We supply machine builders and welding shops with handling equipment, and they want a small robot that they can move from table to table.
We need a six-axis collaborative arm with a two-finger gripper and a stand, 1,000 a year.

1. Payload 5 kg, gripper included, at 922 mm reach. The load's centre lies up to 60 mm in front of the tool face.
2. Each axis turns through at least 280° and reaches 180°/s.
3. Repeatability ±0.05 mm.
4. The gripper opens 20 mm, grips with 120 N and carries parts of up to 3 kg, some of them oily. It keeps the part when power fails.
5. Tool face to ISO 9409-1-50-4-M6, with 24 V at 1.5 A, two digital inputs, two digital outputs and one analogue line each way.
6. The arm must also fit our customers' own bases: four M8 on Ø132 mm, and two Ø8 mm pins on the same circle, opposite each other and midway between bolts.
7. The stand holds anywhere on a flat steel table at least 15 mm thick, without drilling, and stays within a 320 mm circle. It must not tip or twist in fast moves or an emergency stop, on clean or lightly oiled tables.
8. Supply: 48 V, 310 W at most.
9. On power loss or emergency stop, every axis holds its load.
10. It works beside people to ISO 10218-1, stops on contact and can be guided by hand.
11. Sealing IP54.
12. No cable outside the arm between foot and tool face.
13. A joint's electronics can be changed at the customer's without opening its gears.
14. Mass at most 33 kg with gripper and stand, so that two people can move it.

---

**Links that pass each other**

1. I set each link beside the last one. With both arm links in one plane, an elbow turned 140° brings their centrelines within 2 × 100 × sin 20° = 68 mm of each other, 100 mm from the joint. Tubes of Ø90 and Ø79 need 84.5 mm. So the upper arm runs 140 mm beside the base axis, and the forearm comes back over it. The elbow then turns ±160°, the other axes 350°.
2. Reach is 425 + 395 + 102 = 922 mm. The last 102 mm is the wrist's own step.

**What each axis must hold**

3. With the wrist stretched, the load hangs √(102² + 160²) = 190 mm beyond J4, so 1,010 mm from J2. It asks 5 × 9.81 × 1.01 = 50 Nm of J2. The links add about 68 Nm by their estimated masses.

| Axis | Needed, Nm | Drive rated / peak, Nm | Brake at output, Nm |
|---|---|---|---|
| J1 | 63, to reach full speed in 0.5 s | 140 / 150 | 50 |
| J2 | 118 | 140 / 150 | 200 |
| J3 | 50 | 140 / 150 | 200 |
| J4 | 11 | 12 / 28 | 32 |
| J5 | 8 | 12 / 28 | 32 |
| J6 | only what lies off its axis | 12 / 28 | 32 |

J1's figure is about 10 kg m² × 3.14 rad/s ÷ 0.5 s. Two module sizes cover all six axes.

**One joint, built twice**

4. The reducer is a 100:1 strain wave set, size 25 or 14. A planetary gear with 3 arcmin of backlash would leave 0.8 mm at 922 mm, against ±0.05 mm. The motor turns at 30 × 100 = 3,000 rpm for 180°/s. The large motor gives 1.9 × 100 × 0.75 = 142 Nm, and the reducer bears 140 Nm on average and 204 Nm at its peak, just over the brake's 200.
5. One crossed roller bearing (60 × 90 × 13, or 30 × 55 × 10) carries thrust and tilting in little length. A picked shim nips each of its rings by 0.03 mm.
6. A second encoder reads the output. Its 19 bits are 0.011 mm at full reach.
7. Spring-applied brakes close without power. J1 carries no weight, so its brake has only 0.5 Nm at the motor: 1 Nm would put 100 Nm on the stand, which holds 92 Nm on an oiled table. In return, J1's stop from full speed takes 10 × 3.14 / 50 = 0.63 s.
8. Gears, motor and brake form a cartridge that enters the housing from the output end. The drive board lies at the other end, under a cap with four screws, and all its leads plug in there. A board change never opens the gears.

**Links and their joints**

9. The upper arm is a 6061 tube, Ø90 with a 7 mm wall. The payload's 50 Nm bends it by at most 50,000 × 285 / (69,000 × 1.58 × 10⁶) = 0.13 mrad.
10. Housings and forearm are A356 castings. The forearm's Ø79, 4 mm wall sees at most 200,000 / 16,800 = 12 MPa in a brake stop.
11. From the foot to the last wrist housing, the links join by a spigot in a socket, held by radial screws: twenty M4 or eight M3. Axial bolts would have to be driven from inside the next housing, where its cartridge sits. Two cone-point screws first pull the shoulder tight. A 200 Nm twist asks 200,000 / (44 × 20) = 227 N of each M4; bending asks about 300 N, and friction holds about 600.

**Wires through turning joints**

12. The bus passes through a tube on each axis, bore 15 or 6.5 mm. It has up to four loose wires and a twisted CAN pair, gripped at both ends so that no twist reaches a plug.
13. One large joint at its rating takes 140 × 3.14 / 0.75 = 586 W, so the supply path carries 12.5 A. The wrist branches off behind a 5 A fuse.
14. The stop cuts motor power and a separate enable line, which alone feeds the brake coils. The brakes therefore close whatever a controller does.

**Fingers that keep the part**

15. A pneumatic gripper loses: a 4 mm hose would take 4 of the 6.5 mm across the wrist's bore, where the bus needs room to twist. An electric gear motor turns one pinion between two racks, so the fingers move together, 10 mm each.
16. Its 2.25 Nm on a 6.4 mm pitch radius push each rack with 176 N. Guide and wiper friction leave about 120 N at the pads. The motor's brake holds 0.015 × 250 = 3.75 Nm, more than the motor gives, and rubber pads keep up the squeeze.

**Holding to a table without holes**

17. A dead weight that fills the 320 mm circle tips about its edge, 160 mm from its middle. Against 200 Nm it would need 1,250 N, or 127 kg. An electromagnet lets go when power fails. I use three switchable permanent magnets of 2,700 N, centred 110 mm from the middle.
18. Tipping must lift at least one magnet: 2,700 × 0.165 = 445 Nm. Twisting is held by friction alone: about 138 Nm on a degreased table (0.15), 92 Nm on an oiled one (0.10).
19. A round plate on the stand has the same bolts and pins as the customers' bases.

**Making it**

- Housings, forearm, foot: sand cast, machined and painted. The large housing's hollow (Ø106) lies between narrower bores of Ø92 and Ø97, so a die's steel core could not come out.
- Upper arm, gear cases, motor cases, shafts, flanges: turned, then drilled or milled.
- Cap plates: injection moulded ABS. Bands, collars, wipers and port cover: moulded rubber.
- Stand: laser-cut and bent S235, welded, then painted.
- Jaws and pinion: 42CrMo4, bought at 32 HRC and cut in that state.
- Bought: reducers, frameless motors, bearings, brakes, encoders, seals, magnets, gripper motor, connectors.

**Putting it together**

1. Build each output with its bearing and flexspline, and mesh it in the open gear case. The motor brings the wave generator in last.
2. Add brake and encoder rings, screw the cartridge into its housing, then fit the reader and board.
3. Join stand, foot and links from the base outward, threading the bus. Tighten draw screws first, then cap screws crosswise.
4. Stretch both collars over the upper arm before the elbow goes on. A wire loop in the tube lets the elbow stand 120 mm off while its bus is tied and plugged in.
5. Fit tool flange and caps, then the gripper.

**Check against the brief**

1. 5 kg at 922 mm: met on torque. J4 is the tightest, at 11 of 12 Nm (its reducer bears 14 on average), and allows the load's centre 70 mm out. Constant work at full reach shortens the reducers' life, as J2's 118 Nm and J4's 11 Nm lie above their nominal 87 and 10 Nm: J2's falls to (87 / 118)³ = 0.4 of its rated hours. Whether that outlasts the customers' cycles must be worked out before release.
2. Travel: met, 320° at the elbow. There are no hard stops; the controller keeps the ranges, and keeps J2 and J3 off the table and the arm itself. Speed: missed when lifting 5 kg at full reach, where 310 W allow at most 310 × 0.75 / 118 = 1.97 rad/s, or 113°/s. Is that enough, or may the supply give the 118 × 3.14 / 0.75 = 494 W that full speed needs at least?
3. Repeatability: to be tested.
4. Opening: met, 20 mm. Grip force: to be tested. A 3 kg part pulls with up to 43 N at J1's full speed; dry pads hold 2 × 0.5 × 120 = 120 N, oily ones 48 N. That is too close, so oily parts are limited to 1.5 kg: missed there. For the full 3 kg the fingers must hold oily parts by shape, in a notch or on a lip worked out for each part. Holding without power: met at rest by the brake; when the power fails at full speed and the arm's brakes close, to be tested. J2's stop alone adds 3 × 200 / 10 × 1.05 = 63 N; the pull of all brakes together has first to be worked out against the pads' hold.
5. Tool face and signals: met, with four M6 on Ø50, a Ø63 spigot and a Ø31.5 recess; the socket's eight pins carry 24 V at 1.5 A, ground and the six signals. The gripper takes up the only socket while it is fitted.
6. Foot pattern: met, with four Ø9 holes on Ø132, and a hole and a slot for the Ø8 pins midway between them.
7. Circle: met, 279 mm. Tipping: met by the sums with all three magnets on, as 445 Nm stand against 255 Nm: J2's 200 Nm stop and the 200 / 10 × 118 / 9.81 × 0.23 = 55 Nm of its push at shoulder height. The magnets' 2,700 N on 15 mm of steel are to be tested. Missed with one left off, as the other two resist only by the width of their faces, with about 2 × 2,700 × 0.038 = 205 Nm. A switch at each knob must keep the enable line dead until its magnet is on. A knob looks the same on and off, half a turn apart, so a cam that tells them apart has to be worked out, with the switch's seat and its lead to the control box. Until then all three knobs must be checked by hand before each start. Twisting: to be tested, as it hangs on the friction. By the sums, 138 Nm on clean tables and 92 Nm on oiled ones stand against J1's 50 Nm stop and the 63 Nm of its ramp, which the controller keeps to 0.5 s or more on this stand. Tables must be degreased until that test is passed, and the distance to people must allow for J1's 0.63 s stop. Apart from fingers shaped to a customer's part, the changes named in these points must be made before release. The model has none of them yet: it has no switches at the knobs, the tool socket unturned with its lead in a coil, collars and port cover of EPDM, and no fingers shaped to a part.
8. Supply: 48 V met for drives and brakes; the control box must also make 24 V for the boards and the tool. 310 W is met only if the control box limits the speed and acceleration of all axes together, as the wiring and its fuse allow 600 W.
9. Holding: met on every axis: 200 Nm against J2's 118, 32 Nm against J4's 11, and J1 carries no weight.
10. ISO 10218-1: to be tested. Contact is sensed by motor current, without torque sensors. A button at the tool starts hand guiding. The safety circuits must still be worked out to PL d, and whether guiding needs an enabling device and a stop button at the tool, which the model lacks.
11. IP54: to be tested. The EPDM collars and port cover swell in mineral oil and must be wiped until they are changed to HNBR, which bears oil and the ozone of welding.
12. Cables inside: met for the bus, from the foot to the tool flange; its life in twist is to be tested. Missed at the wrist: the gripper's lead leaves the flange's side and hangs in a tied coil that reaches about 50 mm behind the tool face, where it can snag. The tool socket must be turned so that its angled plug points forward, and the lead cut short, without a coil: the plug reaches 24 mm from the socket's axis and the tool face lies 20.5 mm ahead of it, so no lead is left behind the face. The gland's place has to be worked out with it: the plug's end would lie only 7 mm further out than the gland's mouth, while a 5 mm lead should turn in with a radius of about 20 mm.
13. Board change: met. On a wrist board, the contacts of the plug whose wires pass through the board's bore must first be taken out of their housing.
14. Mass: met by estimate, 22 + 7 = 29 kg.

design.py (build123d, millimetres) builds the pieces and their assembly, and ends with product, the parts list, where each made piece names the folder of its shop programs. Its other words: bodies: what moves as one, the first standing still; joins: how the copies of a body hold; joints: a tree, each at 0 in the pose drawn; stops: copies that meet at the end of a range; couples: gears, screws, belts and cables; order: each copy with the way it comes from, and how far; show: about six seconds of the product at work; stands: false if it is held, hung or bolted down; mounted: what a wall, door or bench holds; yearly: how many are made in a year; spec: the ratings, loads, sizes and flows of such a product; drives: what moves each axis; tools: tool points with their payload; harnesses: wires and cables with their ends, holds and runs, cut to length. Part 1 of 3:

FILE: design.py
"""Six-axis collaborative arm, 5 kg at 922 mm, with a two-finger gripper, on a magnetic stand."""

import math
from dataclasses import dataclass
from types import SimpleNamespace

from build123d import *


# ---------------------------------------------------------------- axes and pose
SHOULDER_HEIGHT, UPPER_ARM, FOREARM, WRIST_STEP, TOOL_STEP = 152, 425, 395, 102, 100
SHOULDER_STEP = 140  # the upper arm runs this far beside the base axis
GAP = 0.5  # running gap between two links
FOOT_TURN = 20
POSE = {"J1": 25, "J2": -84.5, "J3": 92.5, "J4": -98, "J5": -90, "J6": -32.5}  # the controller's angles
LIMITS = {"J1": (-175, 175), "J2": (-265, 85), "J3": (-160, 160), "J4": (-265, 85), "J5": (-175, 175), "J6": (-175, 175)}
# Near the ends of their ranges J2 and J3 can bring the arm to the table or to itself; the controller's zones keep it off.
RATIO, SPEED, PAYLOAD = 100, 180, 5

# ---------------------------------------------------------------- fits and standard screws
FIT, BOND, PRESS, LEAD_IN = 0.05, 0.05, 0.02, 0.4  # play of a spigot, play of a bonded seat, grip on a dowel, chamfer
PITCH = {2: 0.4, 2.5: 0.45, 3: 0.5, 4: 0.7, 5: 0.8, 6: 1, 8: 1.25}
CLEAR = {2: 2.4, 2.5: 2.9, 3: 3.4, 4: 4.5, 5: 5.5, 6: 6.6, 8: 9}
CAP_HEAD = {2: 3.8, 2.5: 4.5, 3: 5.5, 4: 7, 5: 8.5, 6: 10, 8: 13}
BUTTON_HEAD = {2.5: (4.7, 1.4), 3: (5.7, 1.65), 4: (7.6, 2.2), 6: (10.5, 3.3)}
SUNK_HEAD, SUNK = 2.24, 0.2  # ISO 10642 head in diameters; how far it lies under a round wall
BALL_PLAY, CENTRING = 0.02, 0.01  # play of a ball bearing's bonded seat, and of the pilots that centre reducer and encoders
SHIM, NIP = 0.2, 0.03  # a shim, picked in steps of 0.025, gives each ring of a main bearing its nip
RELIEF_W, RELIEF_DEPTH = 1.1, 0.3  # a groove at the foot of each shim's seat lets it lie flat on its shoulder
LINK_FIT, HEAD_FLAT, HEAD_ROOM = 0.02, 0.5, 0.5  # play of a link's spigot in its H7 socket; depth of the flat under a cap screw, and room round its head
DRAW_ANGLES, DRAW_SINK, DRAW_OFF = (90, 270), 5, 0.4  # a link's draw screws; their cone seats lie this much nearer the shoulder
STRETCH = 2  # bands and collars are made this much under their seats
SEAT_RUNOUT = 0.7  # a seat is this much wider than its band, which lies against the shoulder, clear of the next link
KEY_D, KEY_LEN, KEY_OUT = 3, 6, 2  # the pin that clocks a spigot in its socket
MARK_D, MARK_DEPTH, MARK_IN = 2, 1, 2.5  # a zero mark, and how far it lies from its link's edge
PCB = 1.6

# ---------------------------------------------------------------- the joint modules: (J1 to J3, J4 to J6)
# A module's pieces share one origin: on the axis, at the housing's output end, z toward the cap, x toward the branch.
JOINT_SIZES = dict(
    size=("Large", "Small"),
    barrel_d=(115, 80), front=(69.5, 52.5), rear=(67, 48.5), step=(SHOULDER_STEP, WRIST_STEP),
    branch_d=(112, 78), blend=(8, 4), band_d=(114, 79), band_w=(10, 8),
    cap_t=(5, 4), cap_eye=(93, 64), cap_round=(2.5, 2), cap_pcd=(104, 71.4), cap_m=(2.5, 2), cap_screw=(10, 8),
    cap_wall=(2, 1.5), cap_skirt=(1.5, 1.2), band_t=(8.5, 8),
    wall=(4.5, 4), mouth_d=(109, 74), land_d=(92, 60), land_w=(15, 12), rim_d=(97, 65), rim_w=(10, 9),
    spigot_d=(88, 56), spigot_len=(13, 8.5), socket_len=(15.5, 12), link_n=(20, 8), link_m=(4, 3), link_screw=(10, 8), link_in=(6.5, 5), draw_screw=(6, 5),
    bored_len=(13.5, 12.5), throat_d=(84, 52),  # a housing's socket is bored this deep
    shoulder_t=(2, 1.5), dish_d=(60, 36), dish_z=(3, -1),
    seal=((70, 78, 5), (35, 42, 4)), cross=((60, 90, 13), (30, 55, 10)), cross_z=(8.5, 7),
    inner_shim=((60, 75), (30, 42)), outer_shim=((80, 90), (45, 55)),
    case_pcd=(100, 66), case_n=(12, 8), case_m=(4, 3), case_screw=(30, 22), head_z=(4, 3.5), seat_z=(25, 19.5),
    clamp_d=(68, 36), clamp_t=(6.5, 1.5), boss_in=(2.5, 1.5), gear_bore=(84, 51), web=(4.5, 5),
    cup_d=(63.5, 35.6), cup_len=(32, 24.5), boss_d=(40, 23), boss_t=(6, 4), bore=(20, 11),
    cup_pcd=(30, 17), cup_n=(8, 6), cup_m=(6, 4), cup_screw=(20, 12),
    spline_d=(85, 50), spline_w=(10, 6), spline_pcd=(75, 44), spline_n=(16, 8), spline_m=(4, 3), spline_screw=(12, 10),
    cam_pcd=(32, 19.5), cam_m=(3, 2), cam_screw=(16, 10), pilot_d=(26, 15), top_d=(26, 14),
    motor_case_d=(91.6, 58), stator=((85, 63, 18), (50, 35, 8)), coil=(5.5, 4), stator_rim=(2.2, 1.6), rotor_bore=(51, 26),
    front_ball=((40, 52, 7), (25, 32, 4)), rear_ball=((30, 42, 7), (17, 23, 4)), rear_boss=(3.2, 1.2), trough=((12, 2), (6, 1)),
    plate_d=(86, 53), plate_m=(2.5, 2), plate_screw=(8, 6), lead_slot=(10, 8), lead_r=(38, 22),
    brake_d=(70, 38), brake_h=(13, 9), ear_t=(3.5, 2.5), hub_d=(29, 16), hub_af=(26.4, 14.4), ring_d=(52, 34),
    pillar_r=(39, 23), pillar_len=(15, 12), pillar_m=(3, 2.5), pillar_af=(5.5, 4), spacer_len=(3, 3), board_screw=(10, 10),
    tube_d=(17, 9), tube_bore=(15, 6.5), tube_seal=((17, 23, 3), (9, 13, 3)), tube_ball=((17, 23, 4), (8, 12, 3.5)),
    tube_press=(0.034, 0.028),  # the upper limit of r6, in the output flange's H7 seat
    board_d=(94, 63), board_bore=(16, 8), grip_bore=(3.3, 2.8), notch_r=(38, 26), notch_w=((26, 7, 14, 8), (8, 6, 10, 7)),
    bus_angle=(0, -27), motor_plug=("MR30", "JST XH"), plug_r=(27, 20.5),
    rated=(140, 12), peak=(150, 28),  # N m; motor x ratio x 0.75 gives 142 and 18, and the reducers bear 140 and 14 on average
)
PILLAR_ANGLES, SET_ANGLES = (80, 200, 320), (20, 140)
NOTCH_ANGLES = {"brake": 50, "motor": 118, "encoder": 168}  # where leads come up round a drive board, as the bus does at its own angle
POWER_NETS, SIGNAL_NETS, TOOL_BUS_NETS = ("+48V", "GND"), ("+24V", "CANH", "CANL", "ENABLE"), ("GND", "+24V", "CANH", "CANL")
BUS_SOCKETS = {  # family, nets, the mouth's radius and angle, and the way it faces
    "Large": {"J1": ("MR30 male", (*POWER_NETS, "WRIST"), 25, 260, 80), "J2": ("XT30", POWER_NETS[::-1], 27.5, 12, 0),
              "J6": ("JST PH", SIGNAL_NETS, 22, 218, 38), "J7": ("JST PH", SIGNAL_NETS, 35, -13, 0)},
    "Small": {"J1": ("Nano-Fit 2x3", POWER_NETS + SIGNAL_NETS, 15.5, 260, 80), "J2": ("Nano-Fit 2x3", POWER_NETS + SIGNAL_NETS, 23.5, -2, 275)}}
BORE_SOCKETS, BRANCH_SOCKETS = ("J1", "J6"), ("J2", "J7")
ENCODER_NETS, BRAKE_NETS = ("+3V3", "GND", "SCK", "DATA", "CS_MOTOR", "CS_OUTPUT"), ("FUSED", "BRAKE")
TOOL_NETS, GRIP_MOTOR_NETS = ("+24V", "GND", "DO0", "DO1", "DI0", "DI1", "AI", "AO"), ("M1", "M2", "+24V", "HOLD", "GND", "+3V3", "ENC_A", "ENC_B")
OUTLET_NETS = ("OUTLET", *TOOL_NETS[1:])
CAM_N, CAP_N, PLATE_N = 4, 4, 3
GASKET_T, GASKET_GAP = 1.5, 1  # closed-cell foam, squeezed by a third when the cap ring's skirt lands on the housing
LIP, WASHER_T, CLAMP_IN, PILOT_LEN, AIR_GAP, READER_T, READER_GAP = 1, 1.2, 3, 3, 0.6, 1.2, 0.7
RETAINER_T, CLAMP_GAP, CORD, CORD_GAP = 0.5, 0.15, 1, 0.8  # the gap lets the wave generator clamp its bearing; an O-ring's cord, and as squeezed
DISC_FLOAT, RING_WEB, RING_HUB, SET_M, SET_LEN = 0.5, 2.9, 3, 2, 10  # a brake disc's end play each way; the encoder rings' web, hub and set screws
TIE_MOUNT, TIE_TAB = (8, 10, 2.5), (9.5, 1.5)  # the tab's screw lies this far aside; its thickness


def joint_sizes(column):
    """One module's sizes, with the heights of its stack."""
    j = SimpleNamespace(**{name: pair[column] for name, pair in JOINT_SIZES.items()})
    j.branch = j.step - j.front - GAP
    j.cap_z = j.front + j.rear - j.cap_t
    j.seat_d = j.band_d - 2 * j.band_t
    j.socket_t = (j.seat_d - j.spigot_d) / 2
    j.band_z = -GAP - SEAT_RUNOUT - j.band_w
    j.link_z, j.key_z = -GAP - j.link_in, -GAP - j.band_w / 2
    j.link_grip = j.socket_t - HEAD_FLAT
    j.nose_z = -GAP - j.spigot_len
    j.flange_d = j.mouth_d - 0.6
    j.cup_z = j.cross_z + j.cross[2]
    j.boss_z = j.cup_z + j.clamp_t - j.boss_in
    j.motor_z = j.boss_z + j.cup_len
    j.spline_z = j.motor_z - j.spline_w
    j.cam_z = j.spline_z + 1
    j.web_z = j.spline_z - j.web
    j.neck_d, j.neck_z, j.neck_top = j.spline_d + 3, j.web_z - 1.5, j.spline_z + 2.5
    j.front_ball_z = j.motor_z + RETAINER_T
    j.front_ball_top = j.front_ball_z + j.front_ball[2]
    j.shaft_z = j.front_ball_z - PILOT_LEN
    j.floor_z = j.front_ball_top + LIP
    j.stack_z = j.floor_z - j.trough[1] + 1 + j.coil
    j.coil_top = j.stack_z + j.stator[2] + j.coil
    j.tie_z = j.coil_top - j.coil / 2
    j.plate_z = j.coil_top + 1
    j.rear_ball_z = j.plate_z - j.rear_boss
    j.washer_z = j.rear_ball_z + j.rear_ball[2]
    j.brake_z = j.washer_z + WASHER_T + LIP
    j.hub_top = j.brake_z + 5
    j.reader_z = j.brake_z + j.ear_t + j.pillar_len
    j.ring_top = j.reader_z - READER_GAP
    j.shaft_top = j.ring_top - 1.5
    j.tube_ball_z = j.shaft_top - 3.5 - j.tube_ball[2]
    j.ring_hub_d = j.tube_ball[0] + 2 * RING_HUB
    j.board_z = j.reader_z + READER_T + j.spacer_len  # a wrist board has 10.2 under its cap, for plugs that stand 8.8 high over their latches
    j.tube_z, j.tube_top = j.dish_z + 4, j.ring_top + RING_HUB
    return j


LARGE, SMALL = joint_sizes(0), joint_sizes(1)

# ---------------------------------------------------------------- stand and foot
STAND_TURN, STAND_SIDE, STAND_ARM, STAND_H, STAND_CLEAR, STAND_T = 210, 70, 135, 66, 2, 5
STAND_BEND, STAND_BEND_R = 30, 5
WINDOW, WINDOW_Z, NICK, NICK_Y = (54, 31), 36, (3, 5), 44
DECK_T, DECK_ARM, DECK_EYE = 8, 78, 60
MAGNET, MAGNET_TOP, MAGNET_SCREWS, MAGNET_SCREW_Z, POLE_RECESS = (50, 60, 50), 13, 32, 13, (12, 4)
MAGNET_R = STAND_ARM - MAGNET[0] / 2
KNOB_D, KNOB_LEN, KNOB_Z, KNOB_STEM, KNOB_TURN = 17, 44, 85, 10, 55
KNOB_COLLAR = 16  # keeps the knob under the magnet's top
PLATE_D, PLATE_T = 156, 12
PLATE_PCD = 90
MOUNT_Z = STAND_H + PLATE_T
FOOT_D, FOOT_RIM, FOOT_PCD = 149, 19, 132
FOOT_H = SHOULDER_HEIGHT - LARGE.front - GAP
FOOT_BORE, FOOT_NECK = 108, 104
POCKET_Z, POCKET_R, POCKET_FLARE, BOLT_SINK = 23, 8.5, 40, 4
INLET_ANGLE, INLET_Z, INLET_R, EARTH_ANGLE, EARTH_Z, EARTH_R = 45, 20, 69, 65, 9, 73.5
INLET_LEN, INLET_TONGUE = 14, 24

# ---------------------------------------------------------------- arms
ARM_D, COLLAR_LEN = 90, 24
ARM_WALL, COLLAR_WALL = 7, 2.5
ARM_FLANGE_D, ARM_FLANGE_T, ARM_FLARE = 96, 3, 6  # the shoulder at each end of the tube, under its collar
ARM_LEN = UPPER_ARM - 2 * LARGE.branch
FOREARM_D = 79
FOREARM_WALL, FOREARM_NECK = 4, 44
FOREARM_Z = LARGE.front - SHOULDER_STEP  # the tube's axis, from the elbow housing's end

# ---------------------------------------------------------------- tool flange: ISO 9409-1-50-4-M6
TOOL_Z = SMALL.front - TOOL_STEP
TOOL_SPIGOT, TOOL_SPIGOT_H, TOOL_RECESS, TOOL_RECESS_H, TOOL_PCD = 63, 6, 31.5, 6.5, 50
TOOL_TURN = 22.5  # of the holes from the flange's key; at J6 = 0 the pin lies on +Xm
SLEEVE_LEN, LIGHT_T, LAMPS, LAMP_START = 13, 2.5, 8, 33
LIGHT_Z = -GAP - SLEEVE_LEN - LIGHT_T
LIGHT_PIPE = (3, 8)
FITTING_Z, FITTING_R, BUTTON_ANGLE, PORT_ANGLE = -27, 38, 270, 160
SLEEVE_BORE, TOOL_ROOM, TOOL_FLOOR, TOOL_SCREW_PCD, TOOL_HEAD_Z = 70, 55, -35, 48, -38.5
TOOL_BOARD_D, TOOL_BOARD_R, TOOL_BOARD_ANGLES = 53, 22, (90, 180, 270)
TOOL_BOARD_Z = SMALL.nose_z - SMALL.spacer_len
TOOL_PLUG_R, TOOL_PLUGS = 10.5, {"socket": (0, -12), "button": (-13, -3)}
PLUG_OUT, PLUG_UP = 15, 24
PLUG_TURN = 70  # the socket's key turns the plug aside, so that the lead arches lower and passes under J5's barrel at every angle of J6

# ---------------------------------------------------------------- gripper: z runs from the tool face to the finger tips
GRIP_TURN, GRIP_TOP_D, GRIP_D, ADAPTER_T, GRIP_TAPER, GRIP_END, GUIDE_END, COVER_T = -30, 66, 61, 4, (20, 36), 87, 95, 3
FINGER_GAP, FINGER_T, FINGER_W, FINGER_FOOT, FINGER_SOLE, FINGER_KNEE, FINGER_LEN = 11, 12, 14, 21, 6, 17, 36
PORT_COVER, PORT_COVER_ANGLE, PORT_COVER_Z, LENS_ANGLE, LENS_Z = (20, 19, 3), 136, 14, 53, 74
ADAPTER_D, ADAPTER_END, BODY_SCREW_Z, GRIP_BORE, GRIP_LEDGE, GUIDE_Z = 61, 16.5, 12, 46, 22, 82
CHANNEL_LEN, CHANNEL_W, CHANNEL_R, CHANNEL_Z, GUIDE_SCREWS, GRIP_BOARD_D, GRIP_BOARD_PCD = 49, 35, 2.8, 88, (28, 45), 59, 52
MODULE, TEETH, TIP_RELIEF, JAW_LEN, JAW_R, JAW_OPEN, LUG, LUG_Y, FINGER_SCREWS = 0.8, 16, 0.2, 37, 2, 4.5, (13, 5.5), 11.75, 7
STROKE, JAW_X = FINGER_GAP / 2 + JAW_OPEN, (FINGER_GAP / 2 - JAW_OPEN) / 2  # a jaw's travel, and how far it stands from the middle of it
SHOE = (35, 8.7)  # the bar beside a finger's foot: it sits on the lug and roofs the cover's slot over the whole stroke
WIPER_W, WIPER_H, WIPER_LIP, WIPER_BACK, REBATE = 1.5, 1.8, 0.4, 0.2, 1.5  # a wiper's section, how far it stands back from the slot, and the depth of its seat
GEAR_MOTOR, MOTOR_PILOT, MOTOR_SHAFT, MOTOR_PCD, GLAND_ANGLE, GLAND_Z, FLAT_R = (32, 44), 16, 6, 26, 200, 34, 29
GRIP_BRAKE, PAD_T, PAD_LEN, PAD_R, PAD_Z, PORT_D, PORT_Z = (16, 9), 1, 14, 1.5, 20, 6, GRIP_LEDGE - PCB - 1.5
GRIP_PLUGS = {"lead": (2, -12), "motor": (0, 14), "lamp": (16, 2)}
SLIDE, SIDE_PLAY = 0.02, 0.05  # play of a jaw in its anodised channel: over and under its ground height, and at each milled side
SLOT_PLAY, PORT_SQUEEZE = 0.3, 0.6  # play at each side of a jaw's lug in the cover's slot; squeeze of the rubber cover
FINGER_Z = GUIDE_END + COVER_T + 0.4
MOTOR_HEAD_Z, SLOT = GUIDE_Z + 5.5, (LUG[0] + STROKE, LUG[1] + 2 * SLOT_PLAY)
LEAD_D, COIL_TIE_AT, TAG_AT, TAG_FLAG = 5, (-116, 5, -41), (-92, -41, 7), (22, 12)

UP, DOWN = (Align.CENTER, Align.CENTER, Align.MIN), (Align.CENTER, Align.CENTER, Align.MAX)
FLIP = Rot(180, 0, 0)


# ================================================================ features that many pieces share
def corners(profile):
    """A half section, given as (diameter, z) or (diameter, z, chamfer), as (radius, z) points."""
    points, out = [Vector(p[0] / 2, p[1]) for p in profile], []
    for k, point in enumerate(points):
        if len(profile[k]) == 2:
            out.append(point)
        else:
            out += [point + (other - point).normalized() * profile[k][2] for other in (points[k - 1], points[(k + 1) % len(points)])]
    return [(round(p.X, 4), round(p.Y, 4)) for p in out]


def half_section(profile, at=Location()):
    with BuildSketch(Plane(at * Plane.XZ.location)) as section:
        with BuildLine():
            Polyline(corners(profile), close=True)
        make_face()
    return section.sketch


def sleeve(bore, d, z0, z1, edge=None):
    return [p + ((edge,) if edge and p[0] else ()) for p in ((bore, z0), (d, z0), (d, z1), (bore, z1))]


def spaced(count, start=0):
    return [start + k * 360 / count for k in range(count)]


def axial(pcd, angles, z, down=False):
    """Places on a bolt circle; each looks up, or down."""
    return [Rot(0, 0, a) * Pos(pcd / 2, 0, z) * (FLIP if down else Location()) for a in angles]


def radial(d, angles, z):
    """Places round a wall; each looks outward."""
    return [Rot(0, 0, a) * Pos(d / 2, 0, z) * Rot(0, 90, 0) for a in angles]


def within(frame, places):
    return [frame * place for place in places]


@dataclass
class Holes:
    """Like holes. Each place lies on the surface and looks out of the work."""

    name: str
    places: list
    d: float
    depth: float  # of the full diameter, or of the thread
    tap: bool = False
    blind: bool = False
    ream: bool = False
    sink: float = 0  # diameter of a countersink
    seat: tuple = None  # diameter and depth of a counterbore
    fine: float = 0  # pitch, if not coarse
    tight: float = 0  # how far under size a pressed pin's hole is reamed
    cone: float = 0  # height of the drill's point, in diameters

    @property
    def pitch(self):
        return self.fine or PITCH[self.d]

    @property
    def drill(self):
        return round(self.d - (self.pitch if self.tap else 0.2 if self.ream else 0), 2)

    @property
    def drilled(self):
        """Depth of the drill's full diameter."""
        return self.depth + (2 * self.pitch if self.tap else 0.6)


def cut_holes(*patterns):
    for h in patterns:
        above = 0.2
        mouth = [(h.d, above)]
        if h.sink:
            mouth = [(h.sink + 2 * above, above), (h.d, (h.d - h.sink) / 2)]
        if h.seat:
            mouth = [(h.seat[0], above), (h.seat[0], -h.seat[1]), (h.d, -h.seat[1])]
        step = [(h.drill, -h.depth)] if h.drill < h.d else []
        end = [*step, (h.drill, -h.drilled), (0, -h.drilled - h.cone * h.drill)] if h.blind else [(0, -h.depth)]
        bit = Solid.revolve(half_section([(0, above), *mouth, (h.d, -h.depth), *end]).face(), 360, Axis.Z)
        with Locations(*h.places):
            add(bit, mode=Mode.SUBTRACT)


def turned(profile, *holes, relief=None):
    """A round piece: its half section revolved, then its holes. relief: the diameters of a seat and of its groove, and the z of the shoulder above them."""
    with BuildPart() as piece:
        revolve(half_section(profile), Axis.Z)
        if relief:
            seat, groove, shoulder = relief
            revolve(half_section(sleeve(seat, groove, shoulder - RELIEF_W, shoulder)), Axis.Z, mode=Mode.SUBTRACT)
        cut_holes(*holes)
    return piece.part


def sunk_holes(name, places, m, depth):
    return Holes(name, places, CLEAR[m], depth, sink=SUNK_HEAD * m + 2 * SUNK)


# ---- a link joint: a spigot in a socket, clocked by a key pin. Two cone points bear on the far flanks of their seats and draw the shoulder tight;
# radial cap screws on flats then clamp the thin socket on the spigot, and a band covers them. A 200 N m stop asks 300 N of each M4 (455 without the shoulder),
# and its 4.5 kN hold 600 by friction
def link_places(j, d):
    return radial(d, spaced(j.link_n, 180 / j.link_n), j.link_z)


def socket_holes(j, frame):
    return [Holes("link screws", within(frame, link_places(j, j.seat_d)), CLEAR[j.link_m], j.socket_t + 1),
            Holes("draw screws", within(frame, radial(j.seat_d, DRAW_ANGLES, j.key_z)), j.link_m, j.socket_t + 1, tap=True)]


def spigot_holes(j, frame=Location(), blind=False):
    thread = j.link_screw - j.link_grip + 1.2
    return [Holes("link screws", within(frame, link_places(j, j.spigot_d)), j.link_m, thread, tap=True, blind=blind),
            Holes("key pin", within(frame, radial(j.spigot_d, [0], j.key_z)), KEY_D, KEY_LEN - KEY_OUT + (0.3 if blind else 3), blind=blind, ream=True, tight=PRESS, cone=0.3),
            Holes("cone seats", within(frame, radial(j.spigot_d, DRAW_ANGLES, j.key_z + DRAW_OFF)), 2, 2, blind=True, sink=DRAW_SINK, cone=0.3)]


def draw_tip(j):
    return j.link_m / 4


def make_draw_screw(j):
    d, length, tip = j.link_m, j.draw_screw, draw_tip(j)
    with BuildPart() as screw:
        revolve(half_section([(0, -length), (tip, -length), (d, (d - tip) / 2 - length), (d, 0, d / 10), (0, 0)]), Axis.Z)
        with BuildSketch():
            RegularPolygon(d / 4, 6, major_radius=False)
        extrude(amount=-0.5 * d, mode=Mode.SUBTRACT)
    return screw.part


def key_slot_depth(j):
    return j.band_w / 2 + KEY_D / 2 + 0.5


def cut_head_flats(j, frame):
    with BuildSketch(Plane(frame)) as flats:
        Circle(j.seat_d / 2 + 1)
        RegularPolygon(j.seat_d / 2 - HEAD_FLAT, j.link_n, major_radius=False, mode=Mode.SUBTRACT)
    extrude(flats.sketch, amount=j.band_z, mode=Mode.SUBTRACT)


def cut_key_slot(j, frame, reach):
    with BuildSketch(Plane(frame * Pos(j.spigot_d / 2, 0, -GAP))) as slot:
        SlotCenterToCenter(2 * reach, KEY_D + 0.1)
    extrude(slot.sketch, amount=-key_slot_depth(j), mode=Mode.SUBTRACT)


def branch_socket(j):
    """Origin of the module whose output flange sits in this housing's branch."""
    return Pos(j.branch + GAP, 0, j.front) * Rot(0, 90, 0)


# ---- zero marks: a two-pin gauge drops into the pair across each joint when J1 to J6 stand at 0, 0, -90, 0, 90 and 0
def zero_mark(d, angle, z, frame=Location()):
    return Holes("zero mark", within(frame, radial(d, [angle], z)), MARK_D, MARK_DEPTH, blind=True, ream=True, cone=0.3)


# ================================================================ joint housing, cap and band
def housing_outside(j):
    with BuildPart() as tee:
        Cylinder(j.barrel_d / 2, j.cap_z + 10, rotation=(0, 0, 180), align=UP)
        with Locations(Pos(0, 0, j.front) * Rot(0, 90, 0)):
            Cylinder(j.branch_d / 2, j.branch, align=UP)
        fillet(tee.edges().filter_by(GeomType.BSPLINE), j.blend)
        split(bisect_by=Plane.XY.offset(j.cap_z), keep=Keep.BOTTOM)
    return tee.part


def housing_room(j, stock=0):
    """The hollow of barrel and branch; stock narrows the bores that are machined."""
    inside, land_top, rim_z = j.barrel_d - 2 * j.wall, j.seat_z + j.land_w, j.cap_z - j.rim_w
    mouth, land, rim, socket = (d - 2 * stock for d in (j.mouth_d, j.land_d, j.rim_d, j.spigot_d))
    across = Pos(0, 0, j.front) * Rot(0, 90, 0)
    with BuildPart() as room:
        with Locations(across):
            Cylinder(j.branch_d / 2 - j.wall - 1, j.branch - j.socket_len, align=UP)
        Cylinder(j.barrel_d / 2, land_top, align=UP, mode=Mode.SUBTRACT)
        with Locations((0, 0, rim_z)):
            Cylinder(j.barrel_d / 2, j.rim_w, align=UP, mode=Mode.SUBTRACT)
        with Locations(across * Pos(0, 0, j.branch)):
            Cylinder(j.throat_d / 2, j.socket_len + 0.5, align=DOWN)
            Cylinder(socket / 2, j.bored_len, align=DOWN)
        revolve(half_section([(0, 0), (mouth, 0), (mouth, j.seat_z - stock), (land, j.seat_z - stock), (land, land_top), (inside, land_top, 2.5),
                              (inside, rim_z, 2.5), (rim, rim_z), (rim, j.cap_z), (0, j.cap_z)], Rot(0, 0, 180)), Axis.Z)
    return room.part


def cap_places(j, z):
    return axial(j.cap_pcd, spaced(CAP_N, 45), z)


def case_places(j, z):
    return axial(j.case_pcd, spaced(j.case_n, 180 / j.case_n), z, down=True)


def housing_holes(j):
    return [Holes("cartridge screws", case_places(j, j.seat_z), j.case_m, j.head_z + j.case_screw + 1.1 - j.seat_z, tap=True, blind=True),
            Holes("cap screws", cap_places(j, j.cap_z), j.cap_m, j.cap_screw - j.cap_t + 1, tap=True, blind=True),
            *socket_holes(j, branch_socket(j)), zero_mark(j.barrel_d, 180, MARK_IN), zero_mark(j.branch_d, 90, j.band_z - MARK_IN, branch_socket(j))]


def cut_socket(j, frame):
    """Seat of the band, lead-in of the bore, flats for the screws and the key's slot."""
    axis = Axis(frame)
    revolve(half_section(sleeve(j.seat_d, j.band_d + 10, j.band_z, 0), frame), axis, mode=Mode.SUBTRACT)
    revolve(half_section([(j.spigot_d - 2, -GAP - 1.5), (j.spigot_d + 2, -GAP + 0.5), (j.spigot_d - 2, -GAP + 0.5)], frame), axis, mode=Mode.SUBTRACT)
    cut_head_flats(j, frame)
    cut_key_slot(j, frame, j.socket_t)


def make_housing(j):
    with BuildPart() as housing:
        add(housing_outside(j))
        add(housing_room(j), mode=Mode.SUBTRACT)
        for d, z in ((j.mouth_d, 0), (j.land_d, j.seat_z)):  # lead-ins for the cartridge
            revolve(half_section([(d - 2, z + 1.5), (d + 1, z), (d - 2, z)]), Axis.Z, mode=Mode.SUBTRACT)
        cut_socket(j, branch_socket(j))
        cut_holes(*housing_holes(j))
    return housing.part


def cap_ring_profile(j):
    under, inside = GASKET_GAP + j.cap_wall, j.barrel_d - 2 * j.cap_skirt
    return [(j.cap_eye, j.cap_t), (j.cap_eye, under), (inside, under), (inside, 0), (j.barrel_d, 0), (j.barrel_d, j.cap_t)]


def cap_ring_holes(j):  # its screws are tightened to 0.2 N m (M2.5) or 0.1 (M2)
    return [Holes("cap screws", cap_places(j, j.cap_t), CLEAR[j.cap_m], j.cap_t - GASKET_GAP - j.cap_wall, sink=SUNK_HEAD * j.cap_m)]


def make_cap_ring(j):
    with BuildPart() as ring:
        revolve(half_section(cap_ring_profile(j)), Axis.Z)
        fillet(ring.faces().sort_by(Axis.Z)[-1].outer_wire().edges(), j.cap_round)
        cut_holes(*cap_ring_holes(j))
    return ring.part


def cap_plate_d(j):
    return j.barrel_d - 2 * j.cap_skirt - 0.7


def cap_plate_profile(j):
    crown, brim, under = j.cap_eye - 0.5, GASKET_GAP + j.cap_wall, j.cap_t - j.cap_wall
    hollow = crown - 2 * j.cap_wall
    return [(0, under), (hollow, under, 0.3), (hollow + 1, GASKET_GAP), (cap_plate_d(j), GASKET_GAP), (cap_plate_d(j), brim), (crown, brim), (crown, j.cap_t), (0, j.cap_t)]


def make_cap_plate(j):
    return turned(cap_plate_profile(j), Holes("cap screws", cap_places(j, j.cap_t), CLEAR[j.cap_m], j.cap_t))


def make_cap_gasket(j):
    return turned(sleeve(j.rim_d, cap_plate_d(j), 0, GASKET_T), Holes("cap screws", cap_places(j, GASKET_T), CLEAR[j.cap_m], GASKET_T))


def over_heads(j):
    """The bore of a band or collar where it is stretched over the link screws."""
    return j.spigot_d + 2 * (j.link_grip + j.link_m) - STRETCH / 2


def band_profile(j):  # its lip closes on the socket beyond the screws
    lip, step, top = j.seat_d - STRETCH, j.link_z + (CAP_HEAD[j.link_m] + HEAD_ROOM) / 2, j.band_z + j.band_w
    return [(j.band_d, j.band_z), (j.band_d, top), (lip, top), (lip, step), (over_heads(j), step), (over_heads(j), j.band_z)]


def make_band(j):
    return turned(band_profile(j))


# ================================================================ the drive cartridge's made pieces
def cup_places(j, z):
    return axial(j.cup_pcd, spaced(j.cup_n), z)


def spline_places(j, z):
    return axial(j.spline_pcd, spaced(j.spline_n), z, down=True)


def cam_places(j, z):
    return axial(j.cam_pcd, spaced(CAM_N), z, down=True)


def plate_places(j, d):
    return radial(d, spaced(PLATE_N, 30), j.plate_z + 2.3)


def skirt_places(j, d):
    return radial(d, spaced(j.spline_n // 2, 180 / j.spline_n), j.web_z + j.web / 2)


def tie_places(j, d):
    return radial(d, [round(math.degrees(2 * TIE_TAB[0] / j.motor_case_d))], j.tie_z)


def pillar_places(j, z):
    return axial(2 * j.pillar_r, PILLAR_ANGLES, z)


def tool_screw_places(z):
    return axial(TOOL_SCREW_PCD, spaced(4, 45), z, down=True)


def tool_board_places(z):
    return axial(2 * TOOL_BOARD_R, TOOL_BOARD_ANGLES, z, down=True)


def clamp_web(j):
    return j.boss_z - j.cup_z + CLAMP_IN


def output_flange_profile(j):
    spigot, collar, back, end, seat = j.spigot_d - LINK_FIT, j.spigot_d + 4, j.shoulder_t - GAP, j.cup_z - CLAMP_IN, j.tube_d
    return [(j.dish_d, j.nose_z, LEAD_IN), (spigot, j.nose_z, LEAD_IN), (spigot, -GAP), (collar, -GAP), (collar, back), (j.seal[0], back),
            (j.seal[0], j.cross_z, LEAD_IN), (j.cross[0], j.cross_z), (j.cross[0], end, LEAD_IN), (seat, end, 0.3), (seat, j.tube_z),
            (j.tube_bore, j.tube_z), (j.tube_bore, j.dish_z), (j.dish_d, j.dish_z)]


def output_flange_holes(j):
    holes = [Holes("flexspline screws", cup_places(j, j.cup_z - CLAMP_IN), j.cup_m, j.cup_screw - j.boss_t - clamp_web(j) + 1.3, tap=True, blind=True),
             *spigot_holes(j, blind=True)]
    if j is SMALL:  # any small flange may carry the tool flange and its board
        holes += [Holes("tool flange screws", tool_screw_places(j.nose_z), 4, 6.6, tap=True, blind=True),
                  Holes("tool board screws", tool_board_places(j.nose_z), j.pillar_m, 6.2, tap=True, blind=True)]
    return holes


def make_output_flange(j):
    return turned(output_flange_profile(j), *output_flange_holes(j))


def seal_z(j):
    return j.cross_z - 0.5 - j.seal[2]


def seal_ring_profile(j):  # it lies on the gear case with liquid gasket
    face, nose, back, pilot, lip = seal_z(j) - LIP, j.case_pcd - CAP_HEAD[j.case_m] - 1, j.cross_z - 1, j.cross[1] - FIT, j.seal[0] + 2
    return [(lip, face), (nose, face, LEAD_IN), (nose, j.head_z), (j.flange_d, j.head_z, LEAD_IN), (j.flange_d, back), (pilot, back),
            (pilot, j.cross_z + NIP, 0.3), (j.seal[1], j.cross_z + NIP, LEAD_IN), (j.seal[1], seal_z(j)), (lip, seal_z(j))]


def seal_ring_holes(j):
    return [Holes("cartridge screws", case_places(j, j.head_z), CLEAR[j.case_m], j.cross_z - 1 - j.head_z)]


def make_seal_ring(j):
    return turned(seal_ring_profile(j), *seal_ring_holes(j))


def bearing_clamp_profile(j):
    """The nip presses a large inner ring with 31 kN, which keeps it seated up to 500 N m (290 with the shim half a step thin); a stop gives 200."""
    face, pilot, under, top, seat, eye = j.cup_z - CLAMP_IN, j.cross[0] - CENTRING, j.cup_z + SHIM - NIP, j.cup_z + j.clamp_t, j.boss_d, j.tube_d + 1
    return [(eye, face), (pilot, face, LEAD_IN), (pilot, under), (j.clamp_d, under), (j.clamp_d, top, LEAD_IN), (seat, top, LEAD_IN), (seat, j.boss_z), (eye, j.boss_z)]


def bearing_clamp_holes(j):
    return [Holes("flexspline screws", cup_places(j, j.boss_z), CLEAR[j.cup_m], clamp_web(j))]


def bearing_clamp_relief(j):
    return j.cross[0], j.cross[0] - 2 * RELIEF_DEPTH, j.cup_z + SHIM - NIP


def make_bearing_clamp(j):
    return turned(bearing_clamp_profile(j), *bearing_clamp_holes(j), relief=bearing_clamp_relief(j))


def gear_case_profile(j):
    face, pilot, neck, eye, shoulder = j.cross_z - 1, j.land_d - FIT, j.neck_d - FIT, round(j.cup_d + 2), j.cup_z + SHIM
    return [(j.cross[1], face, LEAD_IN), (j.flange_d, face), (j.flange_d, j.seat_z, LEAD_IN), (pilot, j.seat_z), (pilot, j.neck_z, LEAD_IN), (neck, j.neck_z),
            (neck, j.neck_top, 0.3), (j.spline_d, j.neck_top, 0.3), (j.spline_d, j.spline_z), (eye, j.spline_z), (eye, j.web_z), (j.gear_bore, j.web_z),
            (j.gear_bore, shoulder), (j.cross[1], shoulder)]


def gear_case_holes(j):
    return [Holes("cartridge screws", case_places(j, j.cross_z - 1), CLEAR[j.case_m], j.seat_z - j.cross_z + 1),
            Holes("circular spline screws", spline_places(j, j.web_z), CLEAR[j.spline_m], j.web),
            Holes("motor case screws", skirt_places(j, j.neck_d), j.plate_m, j.plate_screw - 1, tap=True, blind=True)]


def gear_case_relief(j):
    return j.cross[1], j.cross[1] + 2 * RELIEF_DEPTH, j.cup_z + SHIM


def make_gear_case(j):
    return turned(gear_case_profile(j), *gear_case_holes(j), relief=gear_case_relief(j))


def ring_split(bearing):
    """The inner ring's outside and the outer ring's inside."""
    bore, d, _ = bearing
    return round(bore + (d - bore) * 0.4, 1), round(d - (d - bore) * 0.4, 1)


def motor_case_profile(j):
    """Its skirt goes over the gear case's neck; the circular spline centres it, in a bore that is cut together with the bearing's seat."""
    face, step, seat, ledge, eye = j.neck_z + 0.3, j.neck_top + CORD_GAP, j.stator[0] + BOND, ledge_d(j), ring_split(j.front_ball)[1]
    return [(j.neck_d, face, 0.3), (j.motor_case_d, face), (j.motor_case_d, j.brake_z, 0.3), (j.plate_d, j.brake_z, 0.3), (j.plate_d, j.plate_z),
            (seat, j.plate_z), (seat, j.stack_z), (ledge, j.stack_z), (ledge, j.floor_z), (eye, j.floor_z), (eye, j.front_ball_top),
            (j.front_ball[1], j.front_ball_top), (j.front_ball[1], j.front_ball_z, 0.3), (j.spline_d, j.front_ball_z), (j.spline_d, step, 0.3), (j.neck_d, step)]


def motor_case_holes(j):
    return [Holes("wall screws", skirt_places(j, j.motor_case_d) + plate_places(j, j.motor_case_d), CLEAR[j.plate_m], 3.5, sink=SUNK_HEAD * j.plate_m),
            Holes("tie mount screw", tie_places(j, j.motor_case_d), 2.5, 4.5, tap=True)]


def ledge_d(j):
    return j.stator[0] - 2


def make_motor_case(j):
    width, depth = j.trough
    with BuildPart() as case:
        revolve(half_section(motor_case_profile(j)), Axis.Z)
        with BuildSketch(Plane.XY.offset(j.floor_z)):  # a trough for the coils' ends, round the front bearing
            Circle(ledge_d(j) / 2)
            Circle(ledge_d(j) / 2 - width, mode=Mode.SUBTRACT)
        extrude(amount=-depth, mode=Mode.SUBTRACT)
        cut_holes(*motor_case_holes(j))
    return case.part


def make_bearing_retainer(j):
    """Caught between circular spline and motor case, it shuts the front bearing in, which so takes the wave generator's thrust both ways."""
    return turned(sleeve(ring_split(j.front_ball)[1], j.spline_d - 0.3, 0, RETAINER_T))


def rear_plate_profile(j):
    d, eye, lip, seat, boss = j.plate_d - FIT, ring_split(j.rear_ball)[1], j.brake_z - LIP, j.rear_ball[1], j.rear_ball[1] + 6
    return [(seat, j.rear_ball_z, 0.3), (boss, j.rear_ball_z), (boss, j.plate_z), (d, j.plate_z, 0.3), (d, j.brake_z, 0.3), (eye, j.brake_z), (eye, lip), (seat, lip)]


def rear_plate_holes(j):
    return [Holes("pillars", pillar_places(j, j.brake_z), j.pillar_m, j.brake_z - j.plate_z, tap=True),
            Holes("rear plate screws", plate_places(j, j.plate_d), j.plate_m, j.plate_screw - 1.5, tap=True, blind=True)]


def make_rear_plate(j):
    with BuildPart() as plate:
        revolve(half_section(rear_plate_profile(j)), Axis.Z)
        with BuildSketch(Plane.XY.offset(j.plate_z).rotated((0, 0, NOTCH_ANGLES["motor"]))):  # way out for the motor's leads
            with Locations((j.lead_r + 5, 0)):
                SlotCenterToCenter(10, j.lead_slot)
        extrude(amount=j.brake_z - j.plate_z, mode=Mode.SUBTRACT)
        cut_holes(*rear_plate_holes(j))
    return plate.part


def motor_shaft_profile(j):
    pilot, top, face, rotor_z, rotor_top = j.pilot_d - CENTRING, j.top_d - CENTRING, j.front_ball_z + CLAMP_GAP, j.stack_z - 2, j.stack_z + j.stator[2] + 2.5
    front, rear, seat, collar, hub = j.front_ball[0], j.rear_ball[0] - BALL_PLAY, j.rotor_bore - BOND, j.rotor_bore + 3, j.hub_d - FIT
    front_stop, rear_stop, seal_top, pocket = ring_split(j.front_ball)[0], ring_split(j.rear_ball)[0], j.shaft_z + j.tube_seal[2], j.tube_ball[1] + BALL_PLAY
    return [(j.tube_seal[1], j.shaft_z, 0.3), (pilot, j.shaft_z, 0.3), (pilot, face), (front, face, 0.3), (front, j.front_ball_top), (front_stop, j.front_ball_top),
            (front_stop, rotor_z - 1.5), (collar, rotor_z - 1.5), (collar, rotor_z), (seat, rotor_z), (seat, rotor_top, LEAD_IN), (rear_stop, rotor_top),
            (rear_stop, j.rear_ball_z), (rear, j.rear_ball_z), (rear, j.washer_z), (hub, j.brake_z - 0.5), (hub, j.hub_top, 0.3), (top, j.hub_top),
            (top, j.shaft_top, 0.3), (pocket, j.shaft_top, 0.3), (pocket, j.tube_ball_z), (j.bore, j.tube_ball_z), (j.bore, seal_top), (j.tube_seal[1], seal_top)]


def motor_shaft_holes(j):
    return [Holes("wave generator screws", cam_places(j, j.front_ball_z), j.cam_m, j.cam_z + j.cam_screw + 0.8 - j.front_ball_z, tap=True, blind=True)]


def make_motor_shaft(j):
    with BuildPart() as shaft:
        revolve(half_section(motor_shaft_profile(j)), Axis.Z)
        with Locations(*axial(j.hub_af + 4, (0, 180), j.brake_z)):  # two flats drive the brake disc
            Box(4, j.hub_d, j.hub_top - j.brake_z, align=UP, mode=Mode.SUBTRACT)
        cut_holes(*motor_shaft_holes(j))
    return shaft.part


def cable_tube_profile(j, stock=0):
    """Pressed into the output flange; the motor shaft's seal runs on it, and the shaft's top bearing carries its journal and the output encoder."""
    d, journal = j.tube_d + (stock or j.tube_press), j.tube_ball[0] + (stock / 2 or -CENTRING)
    return [(j.tube_bore, j.tube_z), (d, j.tube_z, 0.6 + stock / 2), (d, j.tube_ball_z - 4), (journal, j.tube_ball_z - 2), (journal, j.tube_top, 0.3 + stock / 4),
            (j.tube_bore, j.tube_top, 0.2)]


def make_cable_tube(j):
    return turned(cable_tube_profile(j))


def make_drive_board(j):
    with BuildPart() as board:
        with BuildSketch():
            Circle(j.board_d / 2)
            Circle(j.board_bore / 2, mode=Mode.SUBTRACT)
            for angle, width in zip((j.bus_angle, *NOTCH_ANGLES.values()), j.notch_w):
                with PolarLocations(j.notch_r + 8, 1, angle):
                    RectangleRounded(16, width, 2, mode=Mode.SUBTRACT)
        extrude(amount=PCB)
        cut_holes(Holes("pillars", pillar_places(j, PCB), j.pillar_m + 0.2, PCB))
        for family, _, r, angle, facing in BUS_SOCKETS[j.size].values():
            if "Nano-Fit" in family:
                mouth = axial(2 * r, [angle], PCB)[0] * Rot(0, 0, facing - angle)
                cut_holes(Holes("socket's pegs", [mouth * Pos(-3.2, y) for y in (-2.5, 2.5)], 1.7, PCB))
    return board.part


# ================================================================ the cartridge's bought pieces
def make_inner_ring(bearing):
    (bore, _, width), (inner, outer) = bearing, ring_split(bearing)
    return turned([(bore, 0, 0.3), (inner, 0), (inner, width / 4), (outer + 0.6, width / 4), (outer + 0.6, width * 3 / 4), (inner, width * 3 / 4),
                   (inner, width), (bore, width, 0.3)])


def make_outer_ring(bearing):
    (_, d, width), outer = bearing, ring_split(bearing)[1]
    race, low, high = outer + 0.64, width / 4 - 0.02, width * 3 / 4 + 0.02
    return turned([(outer, 0), (d, 0, 0.3), (d, width, 0.3), (outer, width), (outer, high), (race, high), (race, low), (outer, low)])


def make_lip_seal(j):  # as fitted; free, it is 0.3 larger outside and 1 smaller at the lip
    bore, d, width = j.seal
    return turned([(bore + 1, 0), (d, 0, 0.3), (d, width), (d - 2, width), (d - 2, 1.2), (bore + 3, 1.2), (bore + 2, width - 0.5), (bore, width - 0.5), (bore, width - 1.5)])


def make_tube_seal(j):  # as fitted, like the lip seal
    bore, d, width = j.tube_seal
    return turned([(bore + 1, width), (d, width, 0.3), (d, 0), (d - 1.4, 0), (d - 1.4, width - 1), (bore + 2, width - 1), (bore + 1.2, 0.3), (bore, 0.3), (bore, 1)])


def make_shim(ring):
    return turned(sleeve(*ring, 0, SHIM))


def make_wave_washer(j):
    return turned(sleeve(ring_split(j.rear_ball)[1], j.rear_ball[1] - 0.5, j.washer_z, j.washer_z + WASHER_T))


def make_flexspline(j):
    floor, boss = j.cup_z + j.clamp_t + 0.5, j.boss_d - CENTRING
    return turned([(j.bore, j.boss_z), (boss, j.boss_z, 0.3), (boss, floor), (j.cup_d, floor, 0.3), (j.cup_d, j.motor_z - 0.5), (j.cup_d - 1, j.motor_z - 0.5),
                   (j.cup_d - 1, floor + 0.5), (boss, floor + 0.5), (boss, j.boss_z + j.boss_t), (j.bore, j.boss_z + j.boss_t)],
                  Holes("screws", cup_places(j, j.boss_z + j.boss_t), CLEAR[j.cup_m], j.boss_t))


def circular_spline_holes(j):
    return [Holes("screws", spline_places(j, j.spline_z), j.spline_m, j.spline_w, tap=True)]


def make_circular_spline(j):
    return turned(sleeve(j.cup_d + 0.2, j.spline_d - CENTRING, j.spline_z, j.motor_z, 0.3), *circular_spline_holes(j))


def make_wave_generator(j):
    d, hub, back = j.cup_d - 1.2, ring_split(j.front_ball)[0], j.motor_z - 0.7
    return turned([(j.pilot_d, j.cam_z), (d, j.cam_z, 0.5), (d, back), (hub, back), (hub, j.front_ball_z), (j.pilot_d, j.front_ball_z, 0.3)],
                  Holes("screws", cam_places(j, j.cam_z), CLEAR[j.cam_m], j.spline_w))


def make_stator(j):
    d, bore, length = j.stator
    with BuildPart() as stator:
        revolve(half_section(sleeve(bore + 2.6, d - 2 * j.stator_rim, j.stack_z - j.coil, j.coil_top, 1.2)), Axis.Z)
        with Locations(*axial((d + bore) / 2, spaced(18, NOTCH_ANGLES["motor"] + 10), j.stack_z)):  # eighteen coils
            Box(d - bore, 1, 4 * length, mode=Mode.SUBTRACT)
        revolve(half_section(sleeve(bore, d, j.stack_z, j.stack_z + length, 0.3)), Axis.Z)
    return stator.part


def make_rotor(j):
    d, length = j.stator[1] - 2 * AIR_GAP, j.stator[2] + 4
    with BuildPart() as rotor:
        revolve(half_section(sleeve(j.rotor_bore, d, j.stack_z - 2, j.stack_z - 2 + length, 0.3)), Axis.Z)
        with Locations(*axial(d, spaced(20), j.stack_z - 2)):  # twenty magnets
            Box(4, 0.5, length, align=UP, mode=Mode.SUBTRACT)
    return rotor.part


def make_brake_magnet(j):
    """Counter plate, armature, springs and coil in one case, with three ears."""
    z, bore, slot = j.brake_z, j.hub_d + 5, j.brake_d - 3
    with BuildPart() as brake:
        revolve(half_section([(bore, z), (j.brake_d, z), (j.brake_d, z + j.brake_h, 0.5), (bore, z + j.brake_h), (bore, z + 3.2), (slot, z + 3.2),
                              (slot, z + 1.3), (bore, z + 1.3)]), Axis.Z)
        with BuildSketch(Plane.XY.offset(z)):
            with Locations(*pillar_places(j, 0)):
                with Locations((-3, 0)):
                    SlotCenterToCenter(6, 2.4 * j.pillar_m)
            Circle(j.brake_d / 2 - 0.5, mode=Mode.SUBTRACT)
        extrude(amount=j.ear_t)
        cut_holes(Holes("pillars", pillar_places(j, z + j.ear_t), CLEAR[j.pillar_m], j.ear_t))
    return brake.part

def make_brake_disc(j):
    """It slides on the shaft's flats, so that armature and counter plate both bite."""
    z, hub, d, low, high = j.brake_z, j.hub_d + 4, j.brake_d - 5, j.brake_z + DISC_FLOAT, j.hub_top - DISC_FLOAT
    with BuildPart() as disc:
        revolve(half_section([(0, low), (hub, low), (hub, z + 1.5), (d, z + 1.5), (d, z + 3), (hub, z + 3), (hub, high), (0, high)]), Axis.Z)
        with BuildSketch(Plane.XY.offset(z)):
            Circle(j.hub_d / 2)
            Rectangle(j.hub_af + FIT, 2 * j.hub_d, mode=Mode.INTERSECT)
        extrude(amount=j.hub_top - z, mode=Mode.SUBTRACT)
    return disc.part


def motor_ring_places(j, d):
    return radial(d, SET_ANGLES, j.shaft_top - RING_WEB / 2)


def motor_ring_holes(j):
    return [Holes("set screws", motor_ring_places(j, j.ring_d), SET_M, (j.ring_d - j.top_d) / 2 + 0.2, tap=True)]


def make_motor_encoder_ring(j):
    hub, under = j.hub_d + 3, j.shaft_top - RING_WEB
    return turned([(j.top_d, j.hub_top, 0.3), (hub, j.hub_top), (hub, under), (j.ring_d, under), (j.ring_d, j.ring_top), (j.ring_d - 8, j.ring_top),
                   (j.ring_d - 8, j.shaft_top), (j.top_d, j.shaft_top)], *motor_ring_holes(j))


def output_ring_places(j):
    return radial(j.ring_hub_d, SET_ANGLES, j.ring_top + RING_HUB / 2)


def output_ring_holes(j):
    return [Holes("set screws", output_ring_places(j), SET_M, RING_HUB + 0.2, tap=True)]


def make_output_encoder_ring(j):
    """Its sleeve stands on the tube bearing's inner ring, which sets the reader's gap."""
    bore, neck, foot, under = j.tube_ball[0], ring_split(j.tube_ball)[0], j.tube_ball_z + j.tube_ball[2], j.shaft_top + 0.5
    return turned([(bore, foot, 0.3), (neck, foot), (neck, under), (j.ring_d - 12, under), (j.ring_d - 12, j.ring_top), (j.ring_hub_d, j.ring_top),
                   (j.ring_hub_d, j.tube_top), (bore, j.tube_top)], *output_ring_holes(j))


def reader_d(j):
    return j.brake_d - 2


def make_encoder_reader(j):
    with BuildPart() as reader:
        with BuildSketch(Plane.XY.offset(j.reader_z)):
            Circle(reader_d(j) / 2)
            with Locations(*pillar_places(j, 0)):
                with Locations((-4, 0)):
                    SlotCenterToCenter(8, 2.4 * j.pillar_m)
                Circle(CLEAR[j.pillar_m] / 2, mode=Mode.SUBTRACT)
            Circle(j.ring_hub_d / 2 + 0.75, mode=Mode.SUBTRACT)
        extrude(amount=READER_T)
    return reader.part


def make_cable_guard(j):
    bore, d, brim = j.tube_bore - 1.2, j.tube_bore + 0.4, j.tube_bore + 3
    return turned([(bore, -6), (d, -6, 0.3), (d, 0), (brim, 0), (brim, 1), (bore, 1, 0.6)])


def make_cable_grip(j):
    """It closes round the bus and snaps into a board's bore, so that twist and pull end here and not in the plug."""
    hole = j.board_bore
    return turned([(j.grip_bore, -1, 0.3), (hole + 1, -1, 0.6), (hole + 1, 0), (hole + 0.4, 0), (hole + 0.4, PCB), (hole + 2, PCB), (hole + 2, PCB + 0.8), (j.grip_bore, PCB + 0.8, 0.8)])


def make_tie_mount(j):
    length, width, height = TIE_MOUNT
    tab = tie_places(j, j.motor_case_d + 2 * TIE_TAB[1])
    with BuildPart() as mount:
        with Locations(*radial(j.motor_case_d + 2 * height, [0], j.tie_z)):
            Box(length, width, height + 1, align=DOWN)
        with Locations(*tab):
            Box(length, width + 1, height, align=DOWN)
        with Locations(*radial(j.motor_case_d + 2 * height - 1.4, [0], j.tie_z)):  # way for the tie
            Box(3, width + 4, 1.2, align=DOWN, mode=Mode.SUBTRACT)
        Cylinder(j.motor_case_d / 2, j.brake_z, rotation=(0, 0, 180), align=UP, mode=Mode.SUBTRACT)
        cut_holes(Holes("screw", tab, CLEAR[2.5], height))
    return mount.part


def make_pillar(j):
    with BuildPart() as pillar:
        with BuildSketch():
            RegularPolygon(j.pillar_af / 2, 6, major_radius=False, rotation=30)
        extrude(amount=j.pillar_len)
        Cylinder(j.pillar_m / 2, j.ear_t + 2 * j.pillar_m - 1, align=DOWN)
        cut_holes(Holes("thread", [Pos(0, 0, j.pillar_len)], j.pillar_m, 7))
    return pillar.part


def make_spacer(j):
    return turned(sleeve(j.pillar_m + 0.2, 2 * j.pillar_m, 0, j.spacer_len))


# ================================================================ arms
ARM_ENDS = [Pos(0, 0, GAP), Pos(0, 0, ARM_LEN - GAP) * FLIP]


def upper_arm_profile():
    bore, spigot, nose = ARM_D - 2 * ARM_WALL, LARGE.spigot_d - LINK_FIT, -LARGE.spigot_len
    end = [(bore, nose), (spigot, nose, LEAD_IN), (spigot, 0), (ARM_FLANGE_D, 0), (ARM_FLANGE_D, ARM_FLANGE_T), (ARM_D, ARM_FLANGE_T + ARM_FLARE)]
    return end + [(d, ARM_LEN - z, *edge) for d, z, *edge in end[::-1]]


def upper_arm_holes():
    return [holes for end in ARM_ENDS for holes in spigot_holes(LARGE, end)]


def make_upper_arm():
    return turned(upper_arm_profile(), *upper_arm_holes())


def collar_profile():
    j = LARGE
    low, skirt, lip = -GAP - j.band_w, over_heads(j), ARM_D - 2 * STRETCH
    top = low + COLLAR_LEN
    return [(skirt, low), (j.band_d + 1, low), (j.band_d + 1, 1), (ARM_D + 3, top), (lip, top), (lip, top - COLLAR_WALL), (skirt - 2, -GAP), (skirt, -GAP)]


def make_collar():
    return turned(collar_profile())


WRIST_SEAT = Pos(FOREARM, 0, FOREARM_Z + SMALL.front) * Rot(0, 180, 0)  # the J4 module, seen from the forearm
WRIST_END = WRIST_SEAT * branch_socket(SMALL)
BEND_Z = -GAP - LARGE.band_w
THROAT_R = BEND_Z - FOREARM_Z - FOREARM_D / 2
BEND_X = LARGE.band_d / 2 + THROAT_R
STRAIGHT = WRIST_END.position.X - BEND_X


def elbow_sections(wall=0):
    """Circles that fan round the elbow's throat and shrink from the joint's diameter to the tube's."""
    sections = []
    for angle in range(0, 91, 15):
        d = FOREARM_D + (LARGE.band_d - FOREARM_D) * math.cos(math.radians(angle)) ** 2
        with BuildSketch(Plane(Pos(BEND_X, 0, BEND_Z) * Rot(0, -angle, 0) * Pos(-THROAT_R - d / 2, 0, 0))) as section:
            Circle(d / 2 - wall)
        sections.append(section.sketch)
    return sections


def forearm_outside():
    spigot, sections = SMALL.spigot_d - LINK_FIT, elbow_sections()
    with BuildPart() as arm:
        loft(sections)
        extrude(sections[0], amount=LARGE.band_w)
        extrude(sections[-1], amount=-STRAIGHT - GAP)
        revolve(half_section([(0, -GAP), (spigot, -GAP), (spigot, SMALL.nose_z, LEAD_IN), (0, SMALL.nose_z)], WRIST_END), Axis(WRIST_END))
    return arm.part


def forearm_room(stock=0):
    sections = elbow_sections(FOREARM_WALL)
    with BuildPart() as room:
        loft(sections)
        extrude(sections[-1], amount=5 - STRAIGHT)
        split(bisect_by=Plane.XY.offset(-GAP - LARGE.socket_len), keep=Keep.BOTTOM)
        Cylinder(LARGE.spigot_d / 2 - stock, LARGE.socket_len + 2, align=DOWN)
        with Locations(WRIST_END):
            Cylinder(FOREARM_NECK / 2, -2 * SMALL.nose_z)
    return room.part


def forearm_holes():
    return [*socket_holes(LARGE, Location()), *spigot_holes(SMALL, WRIST_END), zero_mark(LARGE.band_d, 90, LARGE.band_z - MARK_IN)]


def make_forearm():
    with BuildPart() as arm:
        add(forearm_outside())
        add(forearm_room(), mode=Mode.SUBTRACT)
        cut_socket(LARGE, Location())
        cut_holes(*forearm_holes())
    return arm.part


# ================================================================ foot and stand
FOOT_SOCKET = Pos(0, 0, FOOT_H + GAP)
FOOT_PINS, FOOT_PIN_IN, FOOT_SLOT = (135, 315), 9, 2  # one pin stands in a hole, the other in a slot


def foot_profile():
    j, ring, shoulder = LARGE, FOOT_H - LARGE.socket_len, FOOT_H - LARGE.band_w - SEAT_RUNOUT
    return [(FOOT_BORE, 0), (FOOT_D, 0, 0.5), (FOOT_D, FOOT_RIM), (j.band_d, shoulder), (j.seat_d, shoulder), (j.seat_d, FOOT_H),
            (j.spigot_d, FOOT_H, 0.5), (j.spigot_d, ring), (FOOT_NECK, ring - 8)]


def pocket_outline():
    """A bolt pocket's round nose and flared flanks: from the outside in, and out again."""
    flare = math.radians(POCKET_FLARE)
    x, y = FOOT_PCD / 2 - POCKET_R * math.sin(flare), POCKET_R * math.cos(flare)
    far = (x + 25 * math.cos(flare), y + 25 * math.sin(flare))
    return [far, (x, y), (x, -y), (far[0], -far[1])]


def foot_holes():
    return [*socket_holes(LARGE, FOOT_SOCKET), zero_mark(LARGE.band_d + 2, INLET_ANGLE, LARGE.band_z - MARK_IN, FOOT_SOCKET),
            Holes("mounting bolts", axial(FOOT_PCD, spaced(4), POCKET_Z), CLEAR[8], POCKET_Z, seat=(14, BOLT_SINK)),
            Holes("locating pin", axial(FOOT_PCD, FOOT_PINS[:1], 0, down=True), 8, FOOT_PIN_IN, blind=True, ream=True),
            Holes("supply socket", radial(FOOT_D + 1, [INLET_ANGLE], INLET_Z), 20, 25, tap=True, fine=1.5, seat=(28, FOOT_D / 2 + 0.5 - INLET_R)),
            Holes("earth screw", radial(FOOT_D + 1, [EARTH_ANGLE], EARTH_Z), 4, 11, tap=True, blind=True, seat=(10, FOOT_D / 2 + 0.5 - EARTH_R))]
